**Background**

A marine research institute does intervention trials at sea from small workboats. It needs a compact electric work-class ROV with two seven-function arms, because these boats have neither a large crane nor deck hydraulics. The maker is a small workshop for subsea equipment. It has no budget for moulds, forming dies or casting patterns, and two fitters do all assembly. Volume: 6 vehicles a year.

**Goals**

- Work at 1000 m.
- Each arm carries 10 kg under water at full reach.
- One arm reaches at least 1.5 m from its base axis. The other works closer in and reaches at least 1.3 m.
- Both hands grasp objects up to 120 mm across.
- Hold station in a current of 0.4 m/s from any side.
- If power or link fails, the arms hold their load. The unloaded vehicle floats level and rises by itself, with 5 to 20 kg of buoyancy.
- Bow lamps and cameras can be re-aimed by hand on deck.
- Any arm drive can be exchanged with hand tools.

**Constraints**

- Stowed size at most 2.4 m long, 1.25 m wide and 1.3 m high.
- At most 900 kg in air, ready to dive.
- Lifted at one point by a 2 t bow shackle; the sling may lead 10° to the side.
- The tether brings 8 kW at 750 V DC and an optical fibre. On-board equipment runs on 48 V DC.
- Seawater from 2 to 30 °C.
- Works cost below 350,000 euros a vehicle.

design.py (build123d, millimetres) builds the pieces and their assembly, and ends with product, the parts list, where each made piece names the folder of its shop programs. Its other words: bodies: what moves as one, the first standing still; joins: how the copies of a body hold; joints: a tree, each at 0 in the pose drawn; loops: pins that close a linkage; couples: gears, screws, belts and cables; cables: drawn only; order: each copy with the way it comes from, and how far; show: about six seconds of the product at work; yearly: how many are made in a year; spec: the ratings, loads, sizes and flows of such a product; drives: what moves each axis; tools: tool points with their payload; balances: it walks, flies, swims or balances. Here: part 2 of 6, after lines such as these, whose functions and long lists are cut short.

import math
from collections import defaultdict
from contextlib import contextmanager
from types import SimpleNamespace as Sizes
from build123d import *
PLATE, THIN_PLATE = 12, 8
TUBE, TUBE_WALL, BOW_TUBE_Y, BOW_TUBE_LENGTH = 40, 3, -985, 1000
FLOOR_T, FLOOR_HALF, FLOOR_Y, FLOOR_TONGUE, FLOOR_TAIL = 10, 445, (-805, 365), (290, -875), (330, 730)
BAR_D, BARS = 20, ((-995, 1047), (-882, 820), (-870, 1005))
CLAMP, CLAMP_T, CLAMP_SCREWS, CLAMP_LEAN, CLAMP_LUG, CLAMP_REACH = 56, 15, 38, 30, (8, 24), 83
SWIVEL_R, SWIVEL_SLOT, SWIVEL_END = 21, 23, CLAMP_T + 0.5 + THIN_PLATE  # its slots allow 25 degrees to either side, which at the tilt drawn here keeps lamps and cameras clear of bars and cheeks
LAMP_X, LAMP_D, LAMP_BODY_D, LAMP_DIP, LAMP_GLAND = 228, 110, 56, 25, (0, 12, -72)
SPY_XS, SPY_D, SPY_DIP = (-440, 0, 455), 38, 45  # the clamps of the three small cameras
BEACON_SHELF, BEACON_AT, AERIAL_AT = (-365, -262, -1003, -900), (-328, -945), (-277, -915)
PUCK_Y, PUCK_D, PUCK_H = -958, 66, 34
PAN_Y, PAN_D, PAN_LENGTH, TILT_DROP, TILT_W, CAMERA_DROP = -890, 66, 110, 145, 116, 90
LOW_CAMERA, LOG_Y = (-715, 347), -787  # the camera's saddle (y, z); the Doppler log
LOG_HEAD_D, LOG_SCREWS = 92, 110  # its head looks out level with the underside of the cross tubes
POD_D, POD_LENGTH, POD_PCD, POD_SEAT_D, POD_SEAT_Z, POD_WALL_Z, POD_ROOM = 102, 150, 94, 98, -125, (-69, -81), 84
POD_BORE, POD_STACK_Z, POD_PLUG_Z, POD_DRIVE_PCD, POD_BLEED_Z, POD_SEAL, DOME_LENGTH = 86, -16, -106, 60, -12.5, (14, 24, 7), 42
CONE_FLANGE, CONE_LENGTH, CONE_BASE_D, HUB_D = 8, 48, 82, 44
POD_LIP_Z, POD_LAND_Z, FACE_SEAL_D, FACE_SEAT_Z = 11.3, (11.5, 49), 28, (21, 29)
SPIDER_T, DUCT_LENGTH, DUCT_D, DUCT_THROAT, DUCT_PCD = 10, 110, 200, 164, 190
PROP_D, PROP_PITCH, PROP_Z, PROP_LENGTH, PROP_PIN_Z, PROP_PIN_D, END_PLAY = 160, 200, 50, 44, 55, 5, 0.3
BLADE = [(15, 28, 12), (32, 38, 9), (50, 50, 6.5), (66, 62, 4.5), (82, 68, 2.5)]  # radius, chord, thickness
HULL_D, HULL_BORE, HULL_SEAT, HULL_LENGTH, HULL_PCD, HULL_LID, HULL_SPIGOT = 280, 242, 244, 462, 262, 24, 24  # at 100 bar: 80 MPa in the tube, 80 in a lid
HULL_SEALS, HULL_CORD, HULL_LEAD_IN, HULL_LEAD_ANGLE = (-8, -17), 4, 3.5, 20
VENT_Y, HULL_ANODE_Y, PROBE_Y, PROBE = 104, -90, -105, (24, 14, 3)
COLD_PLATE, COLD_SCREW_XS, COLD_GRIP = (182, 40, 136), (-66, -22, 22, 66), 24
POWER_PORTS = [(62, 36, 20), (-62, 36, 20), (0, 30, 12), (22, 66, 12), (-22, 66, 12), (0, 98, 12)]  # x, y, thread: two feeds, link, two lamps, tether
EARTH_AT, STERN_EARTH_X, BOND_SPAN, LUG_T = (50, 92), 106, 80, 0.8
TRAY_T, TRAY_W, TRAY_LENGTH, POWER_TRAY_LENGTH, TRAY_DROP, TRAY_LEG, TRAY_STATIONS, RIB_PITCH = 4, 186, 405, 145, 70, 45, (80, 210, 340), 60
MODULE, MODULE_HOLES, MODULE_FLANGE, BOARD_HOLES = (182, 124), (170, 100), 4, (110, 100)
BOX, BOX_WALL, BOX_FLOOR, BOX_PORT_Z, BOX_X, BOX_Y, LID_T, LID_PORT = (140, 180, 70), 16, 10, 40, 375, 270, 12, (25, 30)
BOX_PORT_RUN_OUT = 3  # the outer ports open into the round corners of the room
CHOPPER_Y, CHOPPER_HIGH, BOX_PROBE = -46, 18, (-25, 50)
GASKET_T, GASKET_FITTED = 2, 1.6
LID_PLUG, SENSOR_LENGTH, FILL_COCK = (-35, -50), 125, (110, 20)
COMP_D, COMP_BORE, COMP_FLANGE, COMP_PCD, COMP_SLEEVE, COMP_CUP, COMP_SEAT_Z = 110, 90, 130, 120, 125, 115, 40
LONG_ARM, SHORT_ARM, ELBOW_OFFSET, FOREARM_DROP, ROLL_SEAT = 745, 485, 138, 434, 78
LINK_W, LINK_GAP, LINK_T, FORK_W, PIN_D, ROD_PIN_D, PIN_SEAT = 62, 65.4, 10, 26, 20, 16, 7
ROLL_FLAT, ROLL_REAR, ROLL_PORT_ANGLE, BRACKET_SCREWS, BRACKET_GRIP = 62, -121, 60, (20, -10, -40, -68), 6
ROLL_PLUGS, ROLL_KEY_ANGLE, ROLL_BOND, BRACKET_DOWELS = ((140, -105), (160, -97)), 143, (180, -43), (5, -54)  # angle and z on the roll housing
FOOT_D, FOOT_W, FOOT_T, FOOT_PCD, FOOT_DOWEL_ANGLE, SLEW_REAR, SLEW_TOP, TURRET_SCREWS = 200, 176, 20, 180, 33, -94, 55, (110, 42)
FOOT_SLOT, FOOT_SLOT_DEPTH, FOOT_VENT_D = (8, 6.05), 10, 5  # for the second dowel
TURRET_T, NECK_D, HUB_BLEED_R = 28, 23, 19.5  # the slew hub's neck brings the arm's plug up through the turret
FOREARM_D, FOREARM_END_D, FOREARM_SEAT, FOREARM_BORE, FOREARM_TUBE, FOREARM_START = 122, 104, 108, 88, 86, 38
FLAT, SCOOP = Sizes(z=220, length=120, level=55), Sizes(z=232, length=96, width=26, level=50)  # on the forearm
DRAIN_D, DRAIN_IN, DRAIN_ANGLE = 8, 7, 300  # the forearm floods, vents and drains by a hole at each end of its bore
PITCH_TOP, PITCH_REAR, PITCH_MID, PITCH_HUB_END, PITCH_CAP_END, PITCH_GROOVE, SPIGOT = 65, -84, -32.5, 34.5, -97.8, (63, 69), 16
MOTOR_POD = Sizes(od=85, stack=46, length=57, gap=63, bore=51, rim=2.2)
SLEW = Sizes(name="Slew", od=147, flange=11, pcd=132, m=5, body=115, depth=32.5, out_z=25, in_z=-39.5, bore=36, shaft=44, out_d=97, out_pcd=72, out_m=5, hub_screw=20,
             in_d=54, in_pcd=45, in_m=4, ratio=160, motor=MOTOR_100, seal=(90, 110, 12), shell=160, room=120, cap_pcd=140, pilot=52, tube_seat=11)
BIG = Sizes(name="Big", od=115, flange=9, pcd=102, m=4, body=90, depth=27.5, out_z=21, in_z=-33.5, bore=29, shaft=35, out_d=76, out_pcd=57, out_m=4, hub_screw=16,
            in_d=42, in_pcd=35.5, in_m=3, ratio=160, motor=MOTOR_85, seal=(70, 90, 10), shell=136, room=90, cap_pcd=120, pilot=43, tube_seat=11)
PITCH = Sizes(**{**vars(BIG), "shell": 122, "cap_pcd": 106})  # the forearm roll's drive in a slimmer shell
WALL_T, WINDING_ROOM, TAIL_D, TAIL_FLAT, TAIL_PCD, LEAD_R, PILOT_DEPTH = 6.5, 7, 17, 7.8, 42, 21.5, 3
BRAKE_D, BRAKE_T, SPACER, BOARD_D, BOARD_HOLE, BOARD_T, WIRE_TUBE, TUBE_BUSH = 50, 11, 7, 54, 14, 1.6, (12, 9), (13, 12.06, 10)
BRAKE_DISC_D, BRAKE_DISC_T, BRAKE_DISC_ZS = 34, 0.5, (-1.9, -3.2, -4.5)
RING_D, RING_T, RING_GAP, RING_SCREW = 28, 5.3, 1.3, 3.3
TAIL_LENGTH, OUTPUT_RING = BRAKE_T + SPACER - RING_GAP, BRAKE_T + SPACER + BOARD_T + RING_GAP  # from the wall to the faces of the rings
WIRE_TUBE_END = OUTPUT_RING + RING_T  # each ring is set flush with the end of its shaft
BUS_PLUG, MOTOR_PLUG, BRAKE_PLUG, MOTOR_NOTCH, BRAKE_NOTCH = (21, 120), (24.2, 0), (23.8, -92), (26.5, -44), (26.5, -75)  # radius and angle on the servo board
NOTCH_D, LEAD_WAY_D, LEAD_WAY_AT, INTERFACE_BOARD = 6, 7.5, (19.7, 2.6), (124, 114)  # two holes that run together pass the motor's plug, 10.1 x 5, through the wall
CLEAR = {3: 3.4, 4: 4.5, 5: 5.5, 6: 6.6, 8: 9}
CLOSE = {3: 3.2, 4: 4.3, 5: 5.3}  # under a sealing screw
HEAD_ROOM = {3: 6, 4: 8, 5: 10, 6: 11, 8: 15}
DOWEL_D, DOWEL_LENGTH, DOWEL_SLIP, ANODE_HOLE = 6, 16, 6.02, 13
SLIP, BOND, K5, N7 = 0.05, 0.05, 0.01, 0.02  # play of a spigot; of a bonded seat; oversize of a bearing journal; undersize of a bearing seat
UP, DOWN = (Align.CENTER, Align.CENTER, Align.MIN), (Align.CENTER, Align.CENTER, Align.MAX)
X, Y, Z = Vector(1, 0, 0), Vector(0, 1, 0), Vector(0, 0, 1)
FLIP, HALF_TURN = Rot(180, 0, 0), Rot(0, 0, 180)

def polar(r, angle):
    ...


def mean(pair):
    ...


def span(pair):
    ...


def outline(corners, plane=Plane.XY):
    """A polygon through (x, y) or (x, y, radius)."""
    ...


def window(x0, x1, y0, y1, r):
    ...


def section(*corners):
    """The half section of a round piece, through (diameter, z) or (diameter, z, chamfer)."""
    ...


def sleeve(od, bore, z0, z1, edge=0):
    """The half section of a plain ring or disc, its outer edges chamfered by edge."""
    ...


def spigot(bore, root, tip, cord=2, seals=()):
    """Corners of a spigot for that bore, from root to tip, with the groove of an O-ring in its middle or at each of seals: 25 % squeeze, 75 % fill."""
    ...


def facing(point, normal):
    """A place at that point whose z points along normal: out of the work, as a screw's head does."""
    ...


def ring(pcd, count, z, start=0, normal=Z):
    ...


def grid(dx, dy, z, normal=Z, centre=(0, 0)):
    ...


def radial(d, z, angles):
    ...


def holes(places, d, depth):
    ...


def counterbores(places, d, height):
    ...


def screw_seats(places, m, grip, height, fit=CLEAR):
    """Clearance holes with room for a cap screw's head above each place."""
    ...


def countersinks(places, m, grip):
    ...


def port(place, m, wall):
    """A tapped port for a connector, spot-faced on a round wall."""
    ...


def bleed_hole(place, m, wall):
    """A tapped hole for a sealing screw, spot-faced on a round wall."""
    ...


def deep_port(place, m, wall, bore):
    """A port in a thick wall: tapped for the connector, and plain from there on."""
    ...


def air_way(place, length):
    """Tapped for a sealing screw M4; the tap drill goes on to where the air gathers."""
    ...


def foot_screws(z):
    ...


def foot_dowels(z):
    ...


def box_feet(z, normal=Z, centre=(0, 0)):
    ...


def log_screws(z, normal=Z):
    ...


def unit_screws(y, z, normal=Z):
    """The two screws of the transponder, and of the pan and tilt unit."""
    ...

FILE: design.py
def make_beacon_shelf():
    with BuildPart() as shelf:
        extrude(window(*BEACON_SHELF, 8), THIN_PLATE)
        holes([Pos(*at, THIN_PLATE) for at in (BEACON_AT, AERIAL_AT)], CLEAR[6], THIN_PLATE)
    return shelf.part


def make_clamp_cap():
    """The bar runs along x; cap and foot stand 1 apart."""
    with BuildPart() as cap:
        with BuildSketch(Plane.XY.offset(0.5)):
            RectangleRounded(CLAMP, CLAMP, 6)
        extrude(amount=CLAMP_T)
        holes([facing((CLAMP, 0, 0), X)], BAR_D, 2 * CLAMP)
        holes(grid(CLAMP_SCREWS, CLAMP_SCREWS, CLAMP_T + 0.5), CLEAR[5], CLAMP_T)
    return cap.part


def make_clamp_foot():
    with BuildPart() as foot:
        with BuildSketch(Plane.XY.offset(-0.5)):
            RectangleRounded(CLAMP, CLAMP, 6)
        extrude(amount=-CLAMP_T)
        holes([facing((CLAMP, 0, 0), X)], BAR_D, 2 * CLAMP)
        holes(grid(CLAMP_SCREWS, CLAMP_SCREWS, 0), 5, CLAMP_T + 1)
        holes(swivel_screws(-CLAMP_T - 0.5), 5, 12)
    return foot.part


def swivel_screws(z):
    """From below; loosened, they let the swivel turn under the clamp's foot."""
    return [facing((0, side * SWIVEL_R, z), -Z) for side in (-1, 1)]


def make_clamp_swivel():
    """A round plate under the clamp's foot, with a curved slot for each of its two screws."""
    with BuildSketch() as slots:
        Circle(SWIVEL_R + CLEAR[5] / 2)
        Circle(SWIVEL_R - CLEAR[5] / 2, mode=Mode.SUBTRACT)
        with Locations(*[(side * (CLAMP + SWIVEL_SLOT) / 2, 0) for side in (-1, 1)]):
            Rectangle(CLAMP, CLAMP, mode=Mode.SUBTRACT)
    with BuildPart() as swivel:
        with BuildSketch(Plane.XY.offset(-SWIVEL_END)):
            Circle(CLAMP / 2)
            add(slots.sketch, mode=Mode.SUBTRACT)
        extrude(amount=THIN_PLATE)
    return swivel.part


def make_clamp_lug():
    """Welded under the clamp's swivel; a lamp or camera tilts on its hole and is clamped there."""
    with BuildPart() as lug:
        with BuildSketch():
            with Locations((0, -SWIVEL_END)):
                Rectangle(CLAMP_LUG[1], CLAMP_REACH - SWIVEL_END, align=(Align.CENTER, Align.MAX))
            with Locations((0, -CLAMP_REACH)):
                Circle(CLAMP_LUG[1] / 2)
                Circle(CLEAR[6] / 2, mode=Mode.SUBTRACT)
        extrude(amount=CLAMP_LUG[0] / 2, both=True)
    return lug.part


def side_boss(d):
    """The tapped boss on +x of a lamp or camera whose axis is z."""
    with Locations(facing((0, 0, 0), X)):
        Cylinder(10, d / 2 + 2, align=UP)
    holes([facing((d / 2 + 2, 0, 0), X)], 6, 11)


def make_lamp_body():
    with BuildPart() as body:
        revolve(section((0, -60), (LAMP_BODY_D - 14, -60), (LAMP_BODY_D, -48), (LAMP_BODY_D, 20), (0, 20)), Axis.Z)
        with Locations(LAMP_GLAND):
            Cylinder(8, 15, align=UP)
        side_boss(LAMP_BODY_D)
    return body.part


def make_lamp_shade():
    with BuildPart() as shade:
        with BuildSketch(Plane.XZ):
            with BuildLine():
                Polyline((LAMP_D / 2, 60), (LAMP_D / 2 - 4, 60), (LAMP_D / 2 - 4, 54), (0, 54), (0, 20), (LAMP_BODY_D / 2, 20))
                RadiusArc((LAMP_BODY_D / 2, 20), (LAMP_D / 2, 60), -46)
            make_face()
        revolve(axis=Axis.Z)
    return shade.part


def make_small_camera():
    with BuildPart() as camera:
        revolve(section((0, -52), (SPY_D, -52), (SPY_D, 18), (SPY_D + 4, 18), (SPY_D + 4, 35, 2), (SPY_D - 10, 35), (SPY_D - 12, 32), (0, 32)), Axis.Z)
        side_boss(SPY_D)
    return camera.part


def make_camera_cap():
    with BuildPart() as cap:
        revolve(section((0, -52), (SPY_D, -52), (SPY_D, -62, 2), (22, -62), (20, -66), (0, -66)), Axis.Z)
        holes([facing((0, 0, -66), -Z)], 8, 9)
    return cap.part


def make_beacon_base():
    with BuildPart() as base:
        revolve(sleeve(58, 0, 0, 20, 2), Axis.Z)
        holes([facing((0, 0, 0), -Z)], 6, 12)
    return base.part


def make_beacon_dome():
    with BuildPart() as dome:
        Cylinder(27, 46, align=UP)
        fillet(dome.edges().group_by(Axis.Z)[-1], 26)
    return dome.part


def make_aerial():
    with BuildPart() as aerial:
        revolve(section((0, 0), (14, 0), (14, 16), (8, 20), (7, 62, 1), (0, 62)), Axis.Z)
        holes([facing((0, 0, 0), -Z)], 6, 12)
    return aerial.part


def make_transponder():
    with BuildPart() as puck:
        revolve(section((0, 0), (PUCK_D - 8, 0), (PUCK_D - 8, 14), (PUCK_D, 14, 1), (PUCK_D, PUCK_H, 3), (0, PUCK_H)), Axis.Z)
        holes(unit_screws(0, 0, -Z), 6, 12)
    return puck.part


def make_pan_base():
    """The pan and tilt unit hangs from z = 0."""
    with BuildPart() as base:
        revolve(section((0, 0), (PAN_D, 0, 2), (PAN_D, -PAN_LENGTH, 2), (30.1, -PAN_LENGTH), (30.1, 30 - PAN_LENGTH), (0, 30 - PAN_LENGTH)), Axis.Z)
        holes(unit_screws(0, 0), 6, 12)
    return base.part


def make_pan_head():
    with BuildPart() as head:
        with Locations(Pos(0, 0, -TILT_DROP) * Rot(0, 90, 0)):
            Cylinder(PAN_D / 2, TILT_W)
        chamfer(head.edges().filter_by(GeomType.CIRCLE), 3)
        revolve(section((0, 29.9 - PAN_LENGTH), (30, 29.9 - PAN_LENGTH), (30, -PAN_LENGTH - 0.1), (PAN_D - 10, -PAN_LENGTH - 0.1), (PAN_D - 10, -TILT_DROP), (0, -TILT_DROP)), Axis.Z)
        holes([facing((TILT_W / 2, 0, -TILT_DROP), X)], 20.1, TILT_W)
    return head.part


def cradle_screws(z):
    return [facing((0, side * 18, z), -Z) for side in (-1, 1)]


def make_tilt_cradle():
    """It swings about x, with a sling under the camera."""
    inner, floor = TILT_W / 2 + 0.1, -CAMERA_DROP - 45
    with BuildPart() as cradle:
        with BuildSketch(Plane.YZ):
            Circle(26)
            Rectangle(52, 6 - floor, align=(Align.CENTER, Align.MAX))
        extrude(amount=inner + 6, both=True)
        with Locations((0, 0, floor)):
            Box(2 * inner, 60, 200, align=UP, mode=Mode.SUBTRACT)
        with Locations(Rot(0, 90, 0)):
            Cylinder(10, 2 * inner)
        holes(cradle_screws(floor - 6), CLEAR[6], 6)
    return cradle.part


def make_zoom_camera():
    """Its axis is z, and its foot lies on -y."""
    with BuildPart() as camera:
        revolve(section((0, -85), (16, -85), (16, -68), (84, -68, 5), (84, 35), (92, 35), (92, 55, 2), (72, 55), (68, 49), (0, 49)), Axis.Z)
        with Locations((0, -35, 0)):
            Box(30, 20, 56)
        holes([facing((0, -45, side * 18), -Y) for side in (-1, 1)], 6, 12)
    return camera.part


def make_low_camera():
    with BuildPart() as camera:
        revolve(section((0, -50), (16, -50), (16, -30), (POD_D, -30, 4), (POD_D, -6.2), (POD_SEAT_D, -6.2), (POD_SEAT_D, 6.2), (POD_D, 6.2), (POD_D, 160), (82, 185), (82, 207, 2), (66, 207), (62, 201), (0, 201)), Axis.Z)
    return camera.part


def make_doppler_log():
    with BuildPart() as log:
        revolve(section((0, -FLOOR_T - TUBE), (LOG_HEAD_D, -FLOOR_T - TUBE, 4), (LOG_HEAD_D, 0), (124, 0, 1), (124, 45, 2), (104, 45), (104, 150), (112, 150), (112, 172, 4), (16, 172), (16, 190), (0, 190)), Axis.Z)
        holes([Pos(0, -LOG_Y, 0) * p for p in log_screws(0, -Z)], 6, 14)
    return log.part


# ======== Thrusters: z toward the propeller, z = 0 the front face of the tube

def pod_screws(z, normal=Z):
    return ring(POD_PCD, 4, z, 45, normal)


def pod_port():
    return radial(POD_D - 3, POD_PLUG_Z, [90])[0]


def pod_bleed():
    return radial(POD_D - 1, POD_BLEED_Z, [90])[0]


def pod_anode():
    return radial(POD_D, mean(POD_WALL_Z), [180])[0]


def make_pod_tube():
    stack_end, seat = POD_STACK_Z - MOTOR_POD.stack, PLATE / 2 + 0.2
    with BuildPart() as tube:
        revolve(section((POD_D, 0, 0.5), (POD_D, POD_SEAT_Z + seat), (POD_SEAT_D, POD_SEAT_Z + seat), (POD_SEAT_D, POD_SEAT_Z - seat), (POD_D, POD_SEAT_Z - seat), (POD_D, -POD_LENGTH, 0.5),
                        (POD_BORE, -POD_LENGTH, 0.8), (POD_BORE, 9 - POD_LENGTH), (POD_ROOM, 9 - POD_LENGTH), (POD_ROOM, POD_WALL_Z[1]), (28, POD_WALL_Z[1]), (28, POD_WALL_Z[0] - 9),
                        (32 - N7, POD_WALL_Z[0] - 9), (32 - N7, POD_WALL_Z[0], 0.5), (82, POD_WALL_Z[0]), (82, stack_end), (MOTOR_POD.od + BOND, stack_end), (MOTOR_POD.od + BOND, -9), (POD_BORE, -9), (POD_BORE, 0, 0.8)), Axis.Z)
        holes(pod_screws(0) + pod_screws(-POD_LENGTH, -Z), 4, 13)
        holes(ring(POD_DRIVE_PCD, 2, POD_WALL_Z[1], 0, -Z), 3, span(POD_WALL_Z))
        holes([facing((0, -35, POD_WALL_Z[1]), -Z)], 8, span(POD_WALL_Z))  # motor leads and oil
        port(pod_port(), 12, 10)
        bleed_hole(pod_bleed(), 4, 10)
        holes([pod_anode()], 6, ANODE_HOLE)
    return tube.part


def make_pod_cone():
    """A face seal in its nose holds the oil and keeps out silt. Behind it a lip seal looks seaward: it lets oil through, so it runs in clean oil without pressure, and shuts if water comes."""
    lip_floor, (floor, face) = POD_LIP_Z + POD_SEAL[2], FACE_SEAT_Z
    with BuildPart() as cone:
        revolve(section((POD_D, 0), *spigot(POD_BORE, 0, -8), (32 - N7, -8, 0.5), (32 - N7, 10), (27, 10), (27, 11), (POD_SEAL[1], 11, 0.5), (POD_SEAL[1], lip_floor), (20, lip_floor), (20, floor),
                        (FACE_SEAL_D, floor), (FACE_SEAL_D, face - 1, 0.8), (FACE_SEAL_D + 6, face - 1), (FACE_SEAL_D + 6, CONE_LENGTH, 0.5),
                        (HUB_D, CONE_LENGTH), (CONE_BASE_D, CONE_FLANGE + SPIDER_T), (CONE_BASE_D, CONE_FLANGE), (POD_D, CONE_FLANGE, 0.5)), Axis.Z)
        holes(pod_screws(CONE_FLANGE), CLEAR[4], CONE_FLANGE)
    return cone.part


def make_face_seal_head():
    """Carbon ring, rubber bellows and spring, at their working length. The bellows grips the shaft, and the propeller's hub backs the spring."""
    d, face = POD_SEAL[0], FACE_SEAT_Z[1]
    with BuildPart() as head:
        revolve(section((d + 4, face), (d + 9, face), (d + 9, face + 2), (FACE_SEAL_D, face + 2), (FACE_SEAL_D, face + 7), (FACE_SEAL_D - 3, face + 7), (FACE_SEAL_D - 3, PROP_Z - 3),
                        (FACE_SEAL_D, PROP_Z - 3), (FACE_SEAL_D, PROP_Z), (d, PROP_Z), (d, PROP_Z - 9), (d + 4, PROP_Z - 11)), Axis.Z)
    return head.part


def make_pod_shaft():
    """The bearings pass freely over the seal's land, and are pressed on their own short journals."""
    seat, front, back, end = MOTOR_POD.bore - 0.03, POD_STACK_Z + 2, POD_STACK_Z - MOTOR_POD.stack - 2, PROP_Z + PROP_LENGTH - 1
    shoulder = POD_WALL_Z[0] + END_PLAY
    with BuildPart() as shaft:
        revolve(section((0, POD_WALL_Z[0] - 9), (15 + K5, POD_WALL_Z[0] - 9, 0.5), (15 + K5, shoulder), (19, shoulder), (19, back), (seat, back, 0.5), (seat, front), (55, front), (55, front + 3),
                        (19, front + 3), (19, -8), (15 + K5, -8), (15 + K5, 10), (POD_SEAL[0], POD_LAND_Z[0]), (POD_SEAL[0], POD_LAND_Z[1]), (POD_SEAL[0] - 0.6, PROP_Z), (12, PROP_Z), (12, end, 0.5), (0, end)), Axis.Z)
        holes([Pos(0, 0, end)], 6, 18)
        holes([facing((6, 0, PROP_PIN_Z), X)], PROP_PIN_D, 12)
    return shaft.part


def make_spider():
    with BuildPart() as spider:
        with BuildSketch() as plan:
            Circle(POD_D / 2 + 2)
            with PolarLocations(0, 2):
                Rectangle(DUCT_PCD, 12)
            Rectangle(12, DUCT_PCD)
            with PolarLocations(DUCT_PCD / 2, 4):
                Circle(6)
            fillet([v for v in plan.vertices() if abs(math.hypot(v.X, v.Y) - POD_D / 2 - 2) < 0.1 and min(abs(v.X), abs(v.Y)) > 1], 6)
            Circle(CONE_BASE_D / 2 + 0.2, mode=Mode.SUBTRACT)
        extrude(amount=SPIDER_T)
        holes(pod_screws(SPIDER_T), CLEAR[4], SPIDER_T)
        holes(ring(DUCT_PCD, 4, SPIDER_T), CLEAR[5], SPIDER_T)
    return spider.part


def make_duct():
    """An accelerating nozzle, its inlet on z = 0."""
    inlet, throat, outside = DUCT_PCD / 2 - 5, DUCT_THROAT / 2, DUCT_D / 2 + 1
    with BuildPart() as duct:
        with BuildSketch(Plane.XZ):
            with BuildLine():
                Polyline((inlet, 0), (outside - 1, 0), (outside, 1), (outside, 22), (throat + 7, DUCT_LENGTH), (throat + 2, DUCT_LENGTH), (throat, 80), (throat, 32))
                TangentArc((throat, 32), (inlet, 0), tangent=(0, -1))
            make_face()
        revolve(axis=Axis.Z)
        holes(ring(DUCT_PCD, 4, 0, 0, -Z), 5, 16)
    return duct.part


def make_propeller(hand):
    """Three blades of one pitch; hand 1 is right, -1 left. The drive pin lies shut in the slot of the hub. At 1500 rpm it asks 4.7 N m and gives 270 N."""
    with BuildPart() as blade:
        for radius, chord, thick in BLADE:
            with BuildSketch(Plane.YZ.offset(radius)):
                with Locations((0, PROP_LENGTH / 2)):
                    Ellipse(chord / 2, thick / 2, rotation=hand * math.degrees(math.atan2(PROP_PITCH, 2 * math.pi * radius)))
        loft()
        Cylinder(PROP_D / 2, 3 * PROP_LENGTH, mode=Mode.INTERSECT)
    with BuildPart() as propeller:
        revolve(section((0, 0), (HUB_D, 0), (HUB_D - 4, PROP_LENGTH), (0, PROP_LENGTH)), Axis.Z)
        with PolarLocations(0, 3):
            add(blade.part)
        holes([Pos(0, 0, PROP_LENGTH)], 12.2, PROP_LENGTH)
        Box(31, PROP_PIN_D + 0.2, PROP_PIN_Z - PROP_Z + 3, align=UP, mode=Mode.SUBTRACT)
    return propeller.part


def make_nose_cone():
    with BuildPart() as nose:
        revolve(section((CLEAR[6], 0), (HUB_D - 4, 0), (HUB_D - 8, 8), (26, 18), (16, 24), (HEAD_ROOM[6], 24), (HEAD_ROOM[6], 12), (CLEAR[6], 12)), Axis.Z)
    return nose.part


def make_pod_dome():
    """It shuts the pod, whose oil the vehicle's compensators keep under pressure; the fill plug is in its tip."""
    with BuildPart() as dome:
        with BuildSketch(Plane.XZ):
            with BuildLine():
                Polyline((22, -DOME_LENGTH), (4, -DOME_LENGTH), (4, 12 - DOME_LENGTH), (32, 12 - DOME_LENGTH), (36, 0), (POD_D / 2, 0), (POD_D / 2, -12))
                TangentArc((POD_D / 2, -12), (22, -DOME_LENGTH), tangent=(0, -1))
            make_face()
        revolve(axis=Axis.Z)
        revolve(section(*spigot(POD_BORE, 0, 8), (72, 8), (72, 0)), Axis.Z)
        with BuildSketch(Plane.XY.offset(-8)):  # notches for the screws' heads
            with PolarLocations(POD_PCD / 2 + 5, 4, 45):
                SlotCenterToCenter(10, 12)
        extrude(amount=-30, mode=Mode.SUBTRACT)
        holes(pod_screws(-8, -Z), CLEAR[4], 8)
    return dome.part


def make_pod_drive():
    """Oil-immersed three-phase drive on its heat plate."""
    with BuildPart() as drive:
        with BuildSketch():
            RectangleRounded(70, 44, 8)
        extrude(amount=4)
        Box(48, 42, 20, align=UP)
        holes(ring(POD_DRIVE_PCD, 2, 4), CLEAR[3], 4)
    return drive.part


# ======== Pressure housings: z along the tube from its stern end, y up

TRAY_START = HULL_LENGTH - HULL_SPIGOT  # the tray is screwed to the bow lid, which has the ports


def make_hull_tube():
    mouth = HULL_SEAT + 2 * HULL_LEAD_IN * math.tan(math.radians(HULL_LEAD_ANGLE))
    end = [(HULL_BORE, HULL_SPIGOT + 2), (HULL_SEAT, HULL_SPIGOT + 2), (HULL_SEAT, HULL_LEAD_IN), (mouth, 0), (HULL_D, 0, 0.5)]
    with BuildPart() as tube:
        revolve(section(*end, *[(d, HULL_LENGTH - z, *edge) for d, z, *edge in end[::-1]]), Axis.Z)
        holes(ring(HULL_PCD, 6, 0, 0, -Z) + ring(HULL_PCD, 6, HULL_LENGTH), 8, 22)
        holes([Pos(0, 0, HULL_LENGTH) * bond_screws()[1]], 5, 11)
    return tube.part


def tray_screws(z):
    return [facing((side * 45, TRAY_LEG - TRAY_DROP - 12, z), -Z) for side in (-1, 1)]


def earth_screw():
    return facing((*EARTH_AT, -HULL_SPIGOT), -Z)


def stern_earth_screw():
    return Plane((STERN_EARTH_X, -20, -HULL_SPIGOT), Y, -Z).location


def plate_earth_screw():
    return Plane((0, 8, COLD_PLATE[2]), -Y, Z).location


def bond_screws():
    """On top of the bow lid's rim and of the tube, from the face between them."""
    return [Plane((0, HULL_D / 2, z), way, Y).location for z, way in ((HULL_LID / 2, -Z), (HULL_LID / 2 - BOND_SPAN, Z))]


def probe_screw():
    return Pos(0, PROBE_Y, -HULL_SPIGOT) * FLIP


def cold_screws(z, normal=Z):
    return [facing((x, 0, z), normal) for x in COLD_SCREW_XS]


def make_hull_lid(ports=()):
    """A bow lid has the ports and carries the tray; a stern lid has the relief valve and the seat of the cold plate. Each has an anode."""
    with BuildPart() as lid:
        revolve(section((0, HULL_LID), (HULL_D, HULL_LID, 2), (HULL_D, 0), *spigot(HULL_SEAT, 0, -HULL_SPIGOT, HULL_CORD, HULL_SEALS), (0, -HULL_SPIGOT)), Axis.Z)
        holes(ring(HULL_PCD, 6, HULL_LID), CLEAR[8], HULL_LID)
        holes(ring(HULL_PCD, 2, HULL_LID, 30), 8, HULL_LID)  # two of its screws jack it out here
        holes([Pos(0, HULL_ANODE_Y, HULL_LID)], 6, ANODE_HOLE)
        for x, y, m in ports or [(0, VENT_Y, 12)]:
            deep_port(Pos(x, y, HULL_LID), m, HULL_LID + HULL_SPIGOT, m - 4)
        if ports:
            holes(tray_screws(-HULL_SPIGOT), 6, 16)
            holes([probe_screw()], 4, 10)
            holes(bond_screws()[:1], 5, 11)
        else:
            holes(cold_screws(-HULL_SPIGOT, -Z), 8, 22)
            holes([stern_earth_screw()], 5, 12)
        if ports is POWER_PORTS:
            holes([earth_screw()], 5, 12)
    return lid.part


def converter_seats():
    """On the two faces of the cold plate, the plugs toward its free end."""
    return [Plane((0, side * COLD_PLATE[1] / 2, COLD_PLATE[2] / 2), side * X, side * Y).location for side in (1, -1)]


def make_cold_plate():
    """It stands on the stern lid, z = 0, with a converter on each face; all three joints are bedded in thermal paste.

    420 W cost 3 K in the paste, 26 K along the plate, 8 K in the lid and 9 K to the sea: the converters' bases run at 76 C in a sea of 30."""
    with BuildPart() as plate:
        Box(*COLD_PLATE, align=UP)
        screw_seats(cold_screws(COLD_GRIP), 8, COLD_GRIP, COLD_PLATE[2])
        holes([seat * place for seat in converter_seats() for place in module_screws(0)], 4, 16)
        holes([plate_earth_screw()], 5, 12)
    return plate.part


def make_relief_valve():
    """It lets out gas that a leak has squeezed in; the seals are tested by drawing a vacuum through it."""
    with BuildPart() as valve:
        revolve(section((0, -12), (12, -12, 0.5), (12, 0), (17, 0), (17, 20, 1.5), (0, 20)), Axis.Z)
        with BuildSketch():
            RegularPolygon(9.5, 6, major_radius=False)
        extrude(amount=8)
    return valve.part


def make_leak_probe():
    with BuildPart() as probe:
        Box(*PROBE, align=UP)
        holes([Pos(0, 0, PROBE[2])], CLEAR[4], PROBE[2])
    return probe.part


def module_screws(z):
    return grid(*MODULE_HOLES, z)


def board_screws(z):
    return grid(*BOARD_HOLES, z)


def make_tray(length):
    """It lies on z = 0 and reaches along y from its upright leg."""
    with BuildPart() as tray:
        extrude(outline([(length, 0), (0, 0, 3 * TRAY_T), (0, TRAY_LEG), (TRAY_T, TRAY_LEG), (TRAY_T, TRAY_T, 2 * TRAY_T), (length, TRAY_T)], Plane.YZ), TRAY_W / 2, both=True)
        holes([facing((side * 45, 0, TRAY_LEG - 12), -Y) for side in (-1, 1)], CLEAR[6], TRAY_T)
        holes([Pos(0, y, 0) * place for y in TRAY_STATIONS if y < length for place in module_screws(TRAY_T)], 4, TRAY_T)
        if length > TRAY_STATIONS[-1]:
            holes([Pos(0, TRAY_STATIONS[-1], 0) * place for place in board_screws(TRAY_T)], 3, TRAY_T)
    return tray.part


def make_tray_rib():
    """Two under each unit carry the tray in the tube. The units' heat, 40 W at most, goes along the tray into the bow lid."""
    with BuildPart() as rib:
        with BuildSketch():
            Circle(HULL_BORE / 2 - 0.5)
            with Locations((0, -TRAY_DROP)):
                Rectangle(TRAY_W - 8, HULL_BORE, align=(Align.CENTER, Align.MAX), mode=Mode.INTERSECT)
        extrude(amount=PLATE / 2, both=True)
    return rib.part


def make_module(high):
    """A cased electronic unit, cooled through its base flange, with its plug block on top."""
    with BuildPart() as module:
        Box(*MODULE, MODULE_FLANGE, align=UP)
        Box(MODULE_HOLES[0] - 12, MODULE[1], high, align=UP)
        with Locations((0, -50, high)):
            Box(120, 14, 10, align=UP)
        holes(module_screws(MODULE_FLANGE), CLEAR[4], MODULE_FLANGE)
    return module.part


def make_interface_board():
    with BuildPart() as board:
        Box(*INTERFACE_BOARD, BOARD_T, align=UP)
        holes(board_screws(BOARD_T), 3.2, BOARD_T)
    return board.part


# ======== Junction boxes and compensators

def lid_screws(z):
    x, y = (BOX[0] - BOX_WALL) / 2, (BOX[1] - BOX_WALL) / 2
    return [Pos(i * x, j * y, z) for i in (-1, 0, 1) for j in (-1, 0, 1) if i or j]


def box_ports():
    """Four toward the bow and two astern."""
    return [facing((x, -BOX[1] / 2, BOX_PORT_Z), -Y) for x in (-39, -13, 13, 39)] + [facing((x, BOX[1] / 2, BOX_PORT_Z), Y) for x in (-35, 35)]


def feed_port():
    return facing((0, BOX[1] / 2, BOX_PORT_Z), Y)


def terminal_screws(z, y=0):
    return [Pos(side * 42, y, z) for side in (-1, 1)]


def box_anode():
    return facing((-BOX[0] / 2, 0, BOX[2] / 2), -X)


def make_junction_box():
    with BuildPart() as box:
        with BuildSketch():
            RectangleRounded(*BOX[:2], 10)
        extrude(amount=BOX[2])
        with BuildSketch(Plane.XY.offset(BOX_FLOOR)):
            RectangleRounded(BOX[0] - 2 * BOX_WALL, BOX[1] - 2 * BOX_WALL, 12)
        extrude(amount=BOX[2], mode=Mode.SUBTRACT)
        holes(lid_screws(BOX[2]), 5, 15)
        holes(box_feet(0, -Z), 6, 15)
        holes(box_ports(), 12, BOX_WALL + BOX_PORT_RUN_OUT)
        holes([feed_port()], 20, BOX_WALL)
        holes(terminal_screws(BOX_FLOOR) + terminal_screws(BOX_FLOOR, CHOPPER_Y), 3, 7.5)
        holes([Pos(*BOX_PROBE, BOX_FLOOR)], 4, 7.5)
        holes([box_anode()], 6, ANODE_HOLE)
    return box.part


def make_box_gasket():
    with BuildPart() as gasket:
        with BuildSketch():
            RectangleRounded(*BOX[:2], 10)
            RectangleRounded(BOX[0] - 2 * BOX_WALL, BOX[1] - 2 * BOX_WALL, 12, mode=Mode.SUBTRACT)
        extrude(amount=GASKET_T)
        holes(lid_screws(GASKET_T), CLEAR[5], GASKET_T)
    return gasket.part


def make_box_lid():
    with BuildPart() as lid:
        with BuildSketch():
            RectangleRounded(*BOX[:2], 10)
        extrude(amount=LID_T)
        holes(lid_screws(LID_T), CLEAR[5], LID_T)
        holes([Pos(*LID_PORT, LID_T)], 12, LID_T)
        holes([Pos(*LID_PLUG, LID_T)], 8, LID_T)
    return lid.part


def make_terminal_block():
    with BuildPart() as block:
        Box(92, 36, 3, align=UP)
        Box(74, 36, 26, align=UP)
        with Locations((0, 0, 26)), GridLocations(9, 20, 8, 2):
            Box(6, 8, 8, mode=Mode.SUBTRACT)
        holes(terminal_screws(3), CLEAR[3], 3)
    return block.part


def make_brake_chopper():
    """Above 54 V it switches its resistor across the rail: 620 W, against 400 W that an arm and its thrusters give back at most. The box's floor takes the heat to the sea."""
    with BuildPart() as chopper:
        Box(92, 36, 3, align=UP)
        Box(74, 36, CHOPPER_HIGH, align=UP)
        holes(terminal_screws(3), CLEAR[3], 3)
    return chopper.part


def make_bellows():
    """Rubber bellows of three folds, with its spring inside, on a stem that screws into the lid."""
    with BuildPart() as bellows:
        revolve(section((0, -12), (12, -12), (12, 0), (40, 0), (40, 56), (150, 56), (150, 190, 4), (60, 190), (60, 204), (0, 204)), Axis.Z)
        with Locations(*[(0, 0, 80 + 42 * k) for k in range(3)]):
            Torus(70, 20)
        holes([Pos(0, 0, 204)], 12, 14)
    return bellows.part


def make_fill_cock():
    """Angled ball valve on top of the bellows; its spout points along x."""
    spout, high = FILL_COCK
    with BuildPart() as cock:
        revolve(section((0, -12), (12, -12, 0.5), (12, 0), (22, 0), (22, high + 12, 2), (0, high + 12)), Axis.Z)
        with Locations(facing((0, 0, high), X)):
            Cylinder(7, spout, align=UP)
        with Locations(facing((spout / 2, 0, high), X)):
            Cylinder(11, 36)
        with Locations((spout / 2, 0, high)):
            Cylinder(5, 18, align=UP)
        with Locations((spout / 2, 0, high + 16)):
            Box(12, 44, 8, align=UP)
    return cock.part


PISTON_D, PISTON_CROWN, PISTON_SKIRT, DIAPHRAGM_T, FOLD = 78, 25, 83, 1.5, 33  # drawn two thirds full; the piston runs 30 back and 60 on: half a litre
COMP_SPRING = Sizes(od=60, wire=4.5, coils=9, free=190, fitted=COMP_SLEEVE - 8 - PISTON_CROWN)  # 230 N: 0.4 bar, 0.15 when empty
SPRING_SEAT = COMP_SPRING.od + 2  # the coils widen as they close


def make_comp_sleeve():
    """The wet half of a compensator, which holds the spring: z = 0 is the diaphragm's rim."""
    with BuildPart() as cup:
        revolve(section((COMP_BORE, 0, 1), (COMP_FLANGE, 0), (COMP_FLANGE, -8, 0.5), (COMP_D, -8), (COMP_D, -COMP_SLEEVE, 3), (20, -COMP_SLEEVE), (20, 8 - COMP_SLEEVE), (SPRING_SEAT, 8 - COMP_SLEEVE),
                        (SPRING_SEAT, 12 - COMP_SLEEVE), (COMP_BORE, 12 - COMP_SLEEVE)), Axis.Z)
        holes(ring(COMP_PCD, 6, 0), CLEAR[4], 8)
        holes(ring(76, 8, -COMP_SLEEVE, 0, -Z), 10, 12)
    return cup.part


def comp_ports():
    """For the level sensor, the oil line and, at the top, the fill and bleed valve."""
    return [Pos(0, y, COMP_CUP) for y in (0, -28, 28)]


def make_comp_cup():
    seat = PLATE / 2 + 0.2
    with BuildPart() as cup:
        revolve(section((COMP_BORE - 4, 1.6, 1), (COMP_D - 4, 1.6), (COMP_D - 4, 0), (COMP_FLANGE, 0), (COMP_FLANGE, 10, 0.5), (COMP_D, 10), (COMP_D, COMP_SEAT_Z - seat), (POD_SEAT_D, COMP_SEAT_Z - seat),
                        (POD_SEAT_D, COMP_SEAT_Z + seat), (COMP_D, COMP_SEAT_Z + seat), (COMP_D, COMP_CUP, 3), (0, COMP_CUP), (0, COMP_CUP - 12), (COMP_BORE - 4, COMP_CUP - 12)), Axis.Z)
        holes(ring(COMP_PCD, 6, 10), 4, 10)
        holes(comp_ports(), 12, 12)
    return cup.part


def make_comp_piston():
    with BuildPart() as piston:
        revolve(section((0, 0), (PISTON_D, 0, 2), (PISTON_D, -PISTON_SKIRT, 1), (SPRING_SEAT, -PISTON_SKIRT), (SPRING_SEAT, -PISTON_CROWN), (0, -PISTON_CROWN)), Axis.Z)
        holes([Pos(0, 0, 0)], 6, 19)
    return piston.part


def make_comp_diaphragm():
    """Its fold rolls between the piston's skirt and the sleeve."""
    with BuildPart() as diaphragm:
        revolve(section((COMP_D - 5, 0), (COMP_D - 5, 2), (COMP_BORE - 2, 2), (COMP_BORE - 2, 1 - FOLD, 1.4), (PISTON_D + 2, 1 - FOLD, 1.4), (PISTON_D + 2, DIAPHRAGM_T), (6, DIAPHRAGM_T), (6, 0),
                        (PISTON_D, 0), (PISTON_D, -FOLD, 2), (COMP_BORE, -FOLD, 2), (COMP_BORE, 0)), Axis.Z)
    return diaphragm.part


def make_clamp_disc():
    with BuildPart() as disc:
        revolve(sleeve(70, CLEAR[6], 0, 3), Axis.Z)
    return disc.part


def make_comp_spring():
    with BuildPart() as spring:
        revolve(sleeve(COMP_SPRING.od, COMP_SPRING.od - 2 * COMP_SPRING.wire, 0, COMP_SPRING.fitted), Axis.Z)
    return spring.part


def make_level_sensor():
    """Its sprung plunger rides on the piston's screw; its lead comes out on the oil side."""
    tip = DIAPHRAGM_T + 9 - COMP_CUP
    with BuildPart() as sensor:
        revolve(section((0, tip), (9, tip), (9, tip + 3), (5, tip + 3), (5, -16), (10, -16), (10, -12), (12, -12), (12, 0), (20, 0), (20, SENSOR_LENGTH, 1), (0, SENSOR_LENGTH)), Axis.Z)
    return sensor.part


def make_band_clamp():
    with BuildPart() as band:
        revolve(sleeve(COMP_D + 2, COMP_D, -6, 6), Axis.Z)
        with Locations((0, -COMP_D / 2 - 0.5, 0)):
            Box(22, 10, 12, align=(Align.CENTER, Align.MAX, Align.CENTER))
    return band.part


# ======== What all arm drives share: z toward the output

def wall_face(motor, stack_z):
    """The rear face of the wall behind a stator whose stack begins at stack_z."""
    return stack_z - motor.stack - WINDING_ROOM - WALL_T


def joint_wall(joint):
    return wall_face(joint.motor, joint.in_z - 3)


def motor_room(motor, stack_z, front):
    """Corners of a housing's inside, from front past the stator's seat to the seat of the tail bearing."""
    shoulder, wall, windings = stack_z - motor.stack, wall_face(motor, stack_z), motor.od - 2 * motor.rim + 1
    return [(motor.od + BOND, front, 0.4), (motor.od + BOND, shoulder), (windings, shoulder), (windings, wall + WALL_T), (23, wall + WALL_T), (23, wall + 5), (26, wall + 5), (26, wall, 0.4)]


def tail_screws(z):
    return ring(TAIL_PCD, 3, z, 60, -Z)


def wall_holes(wall):
    holes(tail_screws(wall), 3, WALL_T)
    holes([facing((LEAD_WAY_AT[0], side * LEAD_WAY_AT[1], wall), -Z) for side in (-1, 1)], LEAD_WAY_D, WALL_T)  # motor lead and oil


def shaft_tail(motor, stack_z):
    """Corners of a rotor shaft, from the rotor's shoulder to the end of the tail."""
    seat, back, wall = motor.bore - 0.03, stack_z - motor.stack - 2, wall_face(motor, stack_z)
    return [(seat, stack_z + 2), (seat, back, 0.5), (19, back), (19, wall + 5), (TAIL_D + K5, wall + 5), (TAIL_D + K5, wall - TAIL_LENGTH, 0.5)]


def tail_flat(wall):
    """On -y: it drives the brake's hub, and takes the set screw of the encoder ring."""
    with Locations((0, -TAIL_FLAT, wall - 1)):
        Box(TAIL_D, 2, TAIL_LENGTH, align=(Align.CENTER, Align.MAX, Align.MAX), mode=Mode.SUBTRACT)


def key_port(shell, wall, depth=TAIL_LENGTH, angle=270):
    """A fill plug's place in a housing, through which a key reaches the set screw of the ring at that depth."""
    return radial(shell - 2, wall - depth - RING_SCREW * (1 if depth == OUTPUT_RING else -1), [angle])[0]


def ring_screw(r):
    return facing((0, -r, RING_SCREW), -Y)

def make_encoder_ring(bore):
    """Its magnetic face is z = 0, with its hub behind it."""
    with BuildPart() as encoder:
        revolve(sleeve(RING_D, bore + 0.02, 0, RING_T), Axis.Z)
        holes([ring_screw(RING_D / 2)], 3, RING_D / 2)
    return encoder.part


def make_brake_body():
    """Slim spring-applied wet brake, from z = 0 down. Three sintered discs run between its steel plates: 150 N on six faces at a radius of 14.5 and a friction of 0.1 in oil hold 1.3 N m."""
    with BuildPart() as body:
        revolve(sleeve(BRAKE_D, 24, -BRAKE_T, 0, 0.4), Axis.Z)
        holes([Pos(0, 0, z + BRAKE_DISC_T + 0.2) for z in BRAKE_DISC_ZS], BRAKE_DISC_D + 1, BRAKE_DISC_T + 0.4)
        holes(tail_screws(-BRAKE_T), CLEAR[3], BRAKE_T)
        with Locations((BRAKE_D / 2, 0, 0)):  # notch for the leads
            Box(14, 7, BRAKE_T, align=DOWN, mode=Mode.SUBTRACT)
    return body.part


def make_brake_disc():
    """Its hub slides on the flat of the shaft, between the bearing and the encoder ring."""
    bore, end = TAIL_D + SLIP, RING_T - TAIL_LENGTH
    with BuildPart() as disc:
        revolve(section((bore, 0), (21, 0, 0.6), (21, end), (bore, end)), Axis.Z)
        for z in BRAKE_DISC_ZS:
            revolve(sleeve(BRAKE_DISC_D, bore, z, z + BRAKE_DISC_T), Axis.Z)
        with Locations((0, -TAIL_FLAT - 0.02, end)):
            Box(8, 1, -end - 1.5, align=(Align.CENTER, Align.MAX, Align.MIN))
    return disc.part


def board_notches():
    """The leads of motor and brake come round the rim here; the board is fitted face down."""
    return [polar(r, -angle) for r, angle in (MOTOR_NOTCH, BRAKE_NOTCH)]


def make_servo_board():
    with BuildPart() as board:
        revolve(sleeve(BOARD_D, BOARD_HOLE, 0, BOARD_T), Axis.Z)
        holes(ring(TAIL_PCD, 3, BOARD_T, 60), 3.2, BOARD_T)
        holes([Pos(*at, BOARD_T) for at in board_notches()], NOTCH_D, BOARD_T)
    return board.part


# ======== Rotary joints

def make_reducer_case(joint):
    with BuildPart() as case:
        revolve(section((joint.shaft + 0.9, -joint.depth), (joint.body, -joint.depth, 0.8), (joint.body, 0), (joint.od, 0), (joint.od, joint.flange), (joint.body, joint.flange),
                        (joint.body, joint.out_z - 1, 0.8), (joint.out_d + 0.9, joint.out_z - 1), (joint.out_d + 0.9, 2), (joint.shaft + 0.9, 2)), Axis.Z)
        holes(flange_screws(joint, joint.flange), joint.m + 0.5, joint.flange)
    return case.part


def make_reducer_output(joint):
    with BuildPart() as output:
        revolve(sleeve(joint.out_d, joint.shaft + 0.9, 2.3, joint.out_z, 0.5), Axis.Z)
        holes([Pos(0, 0, joint.out_z)], joint.pilot, PILOT_DEPTH)
        holes(hub_screws(joint, joint.out_z), joint.out_m, 1.5 * joint.out_m)
    return output.part


def make_reducer_input(joint):
    with BuildPart() as shaft:
        revolve(section((joint.bore, joint.in_z), (joint.in_d, joint.in_z), (joint.in_d, -joint.depth - 0.4), (joint.shaft, -joint.depth - 0.4), (joint.shaft, joint.out_z + 1, 0.5), (joint.bore, joint.out_z + 1)), Axis.Z)
        holes(input_screws(joint, joint.in_z), joint.in_m, 1.5 * joint.in_m)
    return shaft.part


def flange_screws(joint, z):
    return ring(joint.pcd, 12, z, 15)


def input_screws(joint, z):
    return ring(joint.in_pcd, 3, z, 0, -Z)


def hub_screws(joint, z):
    return ring(joint.out_pcd, 12, z)


def hub_grip(joint):
    """The hub's screws end half a millimetre or more off the floors of their holes."""
    return math.ceil(joint.hub_screw - 1.5 * joint.out_m + 0.5)


def hub_seats(joint, height):
    screw_seats(hub_screws(joint, joint.out_z + hub_grip(joint)), joint.out_m, hub_grip(joint), height, CLOSE)


def ring_top(joint):
    return joint.out_z + joint.seal[2] + 2


def joint_inside(joint, rear):
    """Corners of a joint housing's inside, from its mouth to its rear face."""
    step = -joint.depth - 1
    return [(joint.od + 1, joint.flange + 8, 0.8), (joint.od + 1, 0), (joint.body, 0, 0.4), (joint.body, step), *motor_room(joint.motor, joint.in_z - 3, step), (joint.room, joint_wall(joint)), (joint.room, rear, 0.8)]


def round_housing(joint, rear):
    revolve(section(*joint_inside(joint, rear), (joint.shell, rear, 0.5), (joint.shell, joint.flange + 8, 0.5)), Axis.Z)
    holes(flange_screws(joint, 0), joint.m, 3 * joint.m)
    wall_holes(joint_wall(joint))


def make_rotor_shaft(joint):
    flange, wall = joint.motor.bore + 5, joint_wall(joint)
    end, seat = wall - TAIL_LENGTH, wall - TAIL_LENGTH + TUBE_BUSH[2] + 2
    with BuildPart() as shaft:
        revolve(section((13.5, joint.in_z), (joint.in_d + 0.02, joint.in_z), (joint.in_d + 0.02, joint.in_z + 3, 0.3), (flange, joint.in_z + 3), (flange, joint.in_z - 1),
                        *shaft_tail(joint.motor, joint.in_z - 3), (TUBE_BUSH[0], end, 0.4), (TUBE_BUSH[0], seat), (13.5, seat)), Axis.Z)
        tail_flat(wall)
        screw_seats(input_screws(joint, joint.in_z - joint.in_m - 1), joint.in_m, joint.in_m + 1, joint.motor.stack + 1)
    return shaft.part


def make_seal_ring(joint):
    mouth, top = joint.flange + 8.3, ring_top(joint)
    with BuildPart() as seal_ring:
        revolve(section((joint.shell, top, 1.5), (joint.shell, mouth, 0.5), *spigot(joint.od + 1, mouth, joint.flange), (joint.body + 0.1, joint.flange, 0.5), (joint.body + 0.1, joint.out_z),
                        (joint.seal[1] - 5, joint.out_z), (joint.seal[1] - 5, joint.out_z + 1.5), (joint.seal[1], joint.out_z + 1.5), (joint.seal[1], top, 0.5)), Axis.Z)
        screw_seats(flange_screws(joint, flange_grip(joint)), joint.m, flange_grip(joint) - joint.flange, top, CLOSE)
        if joint is SLEW:
            air_way(ring_bleed(), (joint.shell - joint.seal[1]) / 2 + 3)
            counterbores([ring_bleed()], HEAD_ROOM[4], 3)
    return seal_ring.part


def flange_grip(joint):
    """Screws 30 long go two diameters into the housing."""
    return 30 - 2 * joint.m


def hub_root(joint):
    """Corners of an output hub, from the end of the wire tube's seat over the pilot out to the seal's land."""
    seat, bore, pilot, face, tip = WIRE_TUBE[0] + BOND, joint.shaft + 0.9, joint.pilot - SLIP, joint.out_z, joint.out_z - PILOT_DEPTH + 0.5
    return [(seat, tube_end(joint)), (seat, face + 1.5, 0.4), (bore, face + 1.5), (bore, tip, 0.3), (pilot, tip, 0.5), (pilot, face), (joint.seal[0], face, 1)]


def tube_end(joint):
    return joint.out_z + joint.tube_seat


def make_wire_tube(joint):
    with BuildPart() as tube:
        revolve(sleeve(*WIRE_TUBE, joint_wall(joint) - WIRE_TUBE_END, tube_end(joint)), Axis.Z)
    return tube.part


def housing_anode(joint, angle):
    return radial(joint.shell, joint_wall(joint) + 18, [angle])[0]


def slew_port():
    return radial(SLEW.shell - 2, joint_wall(SLEW) - 8.5, [90])[0]


def slew_plug():
    return key_port(SLEW.shell, joint_wall(SLEW) + 2)


def slew_cap_screws(z):
    return ring(SLEW.cap_pcd, 8, z, 22.5, -Z)


def make_slew_housing():
    with BuildPart() as housing:
        round_housing(SLEW, SLEW_REAR)
        holes(slew_cap_screws(SLEW_REAR), 6, 16)
        port(slew_port(), 12, 22)
        port(slew_plug(), 8, 22)
        holes([housing_anode(SLEW, 90)], 6, ANODE_HOLE)
    return housing.part


def make_slew_foot():
    """One dowel locates it, in a reamed hole; the other clocks it, in a slot that points at the first. So any foot goes on any arm plate."""
    with BuildPart() as foot:
        revolve(section((0, 0), (FOOT_D, 0), (FOOT_D, FOOT_T), *spigot(SLEW.room, FOOT_T, FOOT_T + 7), (SLEW.room - 20, FOOT_T + 7), (SLEW.room - 20, 5), (0, 5)), Axis.Z)
        Box(FOOT_W, FOOT_W, 100, mode=Mode.INTERSECT)
        countersinks(slew_cap_screws(0), 6, FOOT_T)
        holes(foot_screws(FOOT_T), CLEAR[8], FOOT_T)
        holes(foot_dowels(FOOT_T)[:1], DOWEL_SLIP, FOOT_T)
        with BuildSketch(foot_dowels(0)[1]):
            SlotOverall(*FOOT_SLOT)
        extrude(amount=FOOT_SLOT_DEPTH, mode=Mode.SUBTRACT)
        holes(foot_dowels(FOOT_T)[1:], FOOT_VENT_D, FOOT_T)
    return foot.part


def hub_dowels():
    return ring(TURRET_SCREWS[0], 2, SLEW_TOP)


def hub_bleed():
    """At the top of the room inside the reducer; the key reaches it through the turret."""
    return Pos(HUB_BLEED_R, 0, SLEW_TOP)


def ring_bleed():
    """At the top of the room round the reducer, just under the lip seal."""
    return radial(SLEW.shell - 1, SLEW.out_z - 1, [90])[0]


def make_slew_hub():
    under, top = ring_top(SLEW) + 2, SLEW_TOP + TURRET_T
    with BuildPart() as hub:
        revolve(section(*hub_root(SLEW), (SLEW.seal[0], under), (SLEW.shell, under, 0.5), (SLEW.shell, SLEW_TOP, 1.5), (NECK_D, SLEW_TOP), (NECK_D, top, 1), (0, top), (0, tube_end(SLEW))), Axis.Z)
        hub_seats(SLEW, 20)
        holes(grid(*TURRET_SCREWS, SLEW_TOP), 8, SLEW_TOP - under)
        holes(hub_dowels(), DOWEL_D, SLEW_TOP - under)
        deep_port(Pos(0, 0, top), 12, top - SLEW.out_z, WIRE_TUBE[1])
        air_way(hub_bleed(), SLEW_TOP - SLEW.out_z)
    return hub.part


def roll_port():
    return radial(BIG.shell - 2, ROLL_REAR + 20, [ROLL_PORT_ANGLE])[0]


def roll_plugs():
    """Two over the set screws of the encoder rings, and two at the top of the stowed arm by which it is filled and bled."""
    wall = joint_wall(BIG)
    return [key_port(BIG.shell, wall), key_port(BIG.shell, wall, OUTPUT_RING, ROLL_KEY_ANGLE)] + [radial(BIG.shell - 2, z, [angle])[0] for angle, z in ROLL_PLUGS]


def roll_bond():
    """The screw at which the housing's bond to its anode is measured."""
    return radial(BIG.shell, ROLL_BOND[1], ROLL_BOND[:1])


def roll_seat(offsets):
    return [facing((ROLL_FLAT, 0, -ROLL_SEAT - w), X) for w in offsets]


def roll_cap_screws(z):
    return ring(BIG.cap_pcd, 12, z, 15, -Z)


def make_roll_housing():
    with BuildPart() as housing:
        round_housing(BIG, ROLL_REAR)
        with Locations((ROLL_FLAT + 10, 0, 0)):  # seat of the elbow bracket
            Box(20, BIG.shell, 300, mode=Mode.SUBTRACT)
        holes(roll_cap_screws(ROLL_REAR), 4, 12)
        holes(roll_seat(BRACKET_SCREWS), 8, 14)
        holes(roll_seat(BRACKET_DOWELS), DOWEL_D, DOWEL_LENGTH / 2 + 2)
        holes([housing_anode(BIG, 270), *roll_bond()], 6, ANODE_HOLE)
        port(roll_port(), 12, 24)
        for place in roll_plugs():
            port(place, 8, 24)
    return housing.part


def make_roll_cap():
    with BuildPart() as cap:
        revolve(section((0, -13), (104, -13, 1.5), (104, -7), (BIG.shell, -7, 1), (BIG.shell, 0), *spigot(BIG.room, 0, 7), (76, 7), (76, -3), (0, -3)), Axis.Z)
        holes(roll_cap_screws(-7), CLEAR[4], 7)
    return cap.part


def forearm_screws(d):
    return radial(d, FOREARM_START + SPIGOT / 2 + 1, range(15, 360, 30))


def make_roll_hub():
    under, top = ring_top(BIG) + 1, FOREARM_START + SPIGOT
    with BuildPart() as hub:
        revolve(section(*hub_root(BIG), (BIG.seal[0], under), (FOREARM_D, under, 0.5), (FOREARM_D, FOREARM_START), (FOREARM_SEAT - SLIP, FOREARM_START), (FOREARM_SEAT - SLIP, top, 0.8), (0, top), (0, tube_end(BIG))), Axis.Z)
        hub_seats(BIG, 25)
        holes(forearm_screws(FOREARM_SEAT), 5, 14)
        deep_port(Pos(0, 0, top), 12, 27, WIRE_TUBE[1])
    return hub.part


PITCH_Z = FOREARM_DROP - ROLL_SEAT  # the wrist pitch axis, along the forearm
FOREARM_END = PITCH_Z - PITCH_TOP


def cuff_screws(d):
    return radial(d, FOREARM_END - SPIGOT / 2 - 1, range(45, 360, 90))


def forearm_exit():
    """Where the wrist's hose leaves the flooded forearm."""
    return radial(FOREARM_D, 130, [180])[0]


def forearm_anode():
    return radial(FOREARM_D, 168, [315])[0]


def make_forearm():
    with BuildPart() as forearm:
        revolve(section((FOREARM_SEAT, FOREARM_START, 0.8), (FOREARM_D, FOREARM_START, 0.5), (FOREARM_D, 185), (FOREARM_END_D, FOREARM_END - 22), (FOREARM_END_D, FOREARM_END, 0.5),
                        (FOREARM_BORE, FOREARM_END, 0.8), (FOREARM_BORE, FOREARM_END - SPIGOT - 2), (FOREARM_TUBE, FOREARM_END - SPIGOT - 2), (FOREARM_TUBE, 155), (FOREARM_SEAT, 145)), Axis.Z)
        for side in (-1, 1):
            with BuildSketch(Plane((0, side * FLAT.level, FLAT.z), Z, (0, side, 0))):
                Rectangle(FLAT.length, FOREARM_D)
            extrude(amount=10, mode=Mode.SUBTRACT)
            with BuildSketch(Plane((side * SCOOP.level, 0, SCOOP.z), Z, (side, 0, 0))):
                SlotOverall(SCOOP.length, SCOOP.width)
            extrude(amount=15, mode=Mode.SUBTRACT)
        countersinks(forearm_screws(FOREARM_D), 5, 8)
        countersinks(cuff_screws(FOREARM_END_D), 5, 9)
        holes([forearm_exit()], 20, 9)
        holes([forearm_anode()], 6, ANODE_HOLE)
        for z in (FOREARM_START + SPIGOT + DRAIN_IN, FOREARM_END - SPIGOT - DRAIN_IN):
            holes(radial(FOREARM_D, z, [DRAIN_ANGLE]), DRAIN_D, FOREARM_D / 2)
    return forearm.part


def pitch_port():
    return facing((PITCH_TOP + SPIGOT, 0, joint_wall(PITCH) - 1.5), X)


def pitch_plug():
    return key_port(PITCH.shell, joint_wall(PITCH) + 2)


def pitch_cap_screws(z):
    return ring(PITCH.cap_pcd, 6, z, 15, -Z)


def make_grommet(d, bore, wall):
    with BuildPart() as grommet:
        revolve(section((bore, -wall, 1), (d, -wall, 0.8), (d, 0), (d + 6, 0), (d + 6, 2.5, 1), (bore, 2.5, 1)), Axis.Z)
    return grommet.part


def make_pitch_housing():
    """Its flat back and spigot, on +x, go into the forearm."""
    mouth, half, neck = PITCH.flange + 8, PITCH.shell / 2, facing((PITCH_TOP, 0, PITCH_MID), X)
    with BuildPart() as housing:
        with BuildSketch(Plane.XY.offset(PITCH_REAR)):
            Circle(half)
            Rectangle(PITCH_TOP, PITCH.shell, align=(Align.MIN, Align.CENTER))
        extrude(amount=mouth - PITCH_REAR)
        with Locations(neck):
            Cylinder((FOREARM_BORE - 3 * SLIP) / 2, SPIGOT, align=UP)
        revolve(section((PITCH.shell, mouth), *joint_inside(PITCH, PITCH_REAR), (PITCH.shell, PITCH_REAR), (0, PITCH_REAR - 1), (0, mouth + 1)), Axis.Z, mode=Mode.SUBTRACT)
        holes(flange_screws(PITCH, 0), PITCH.m, 3 * PITCH.m)
        wall_holes(joint_wall(PITCH))
        holes(pitch_cap_screws(PITCH_REAR), 4, 15)
        holes([facing((PITCH_TOP + SPIGOT / 2 + 1, y, PITCH_MID + z), (0, y, z)) for y, z in (polar(FOREARM_BORE / 2, a) for a in range(45, 360, 90))], 5, 13)
        deep_port(pitch_port(), 12, PITCH_TOP + SPIGOT - PITCH.room / 2 + 2, 10.5)  # the bus plug passes it
        port(pitch_plug(), 8, 18)
    return housing.part


def make_pitch_cap():
    """Its stub carries the wrist's second side plate."""
    end = PITCH_CAP_END - PITCH_REAR
    with BuildPart() as cap:
        revolve(section((0, end - 9.5), (PIN_D - 0.04, end - 9.5, 1), (PIN_D - 0.04, end), (PITCH.shell, end, 2), (PITCH.shell, 0), *spigot(PITCH.room, 0, 7), (76, 7), (76, end + 4.3), (0, end + 4.3)), Axis.Z)
        countersinks(pitch_cap_screws(end), 4, -end)
    return cap.part
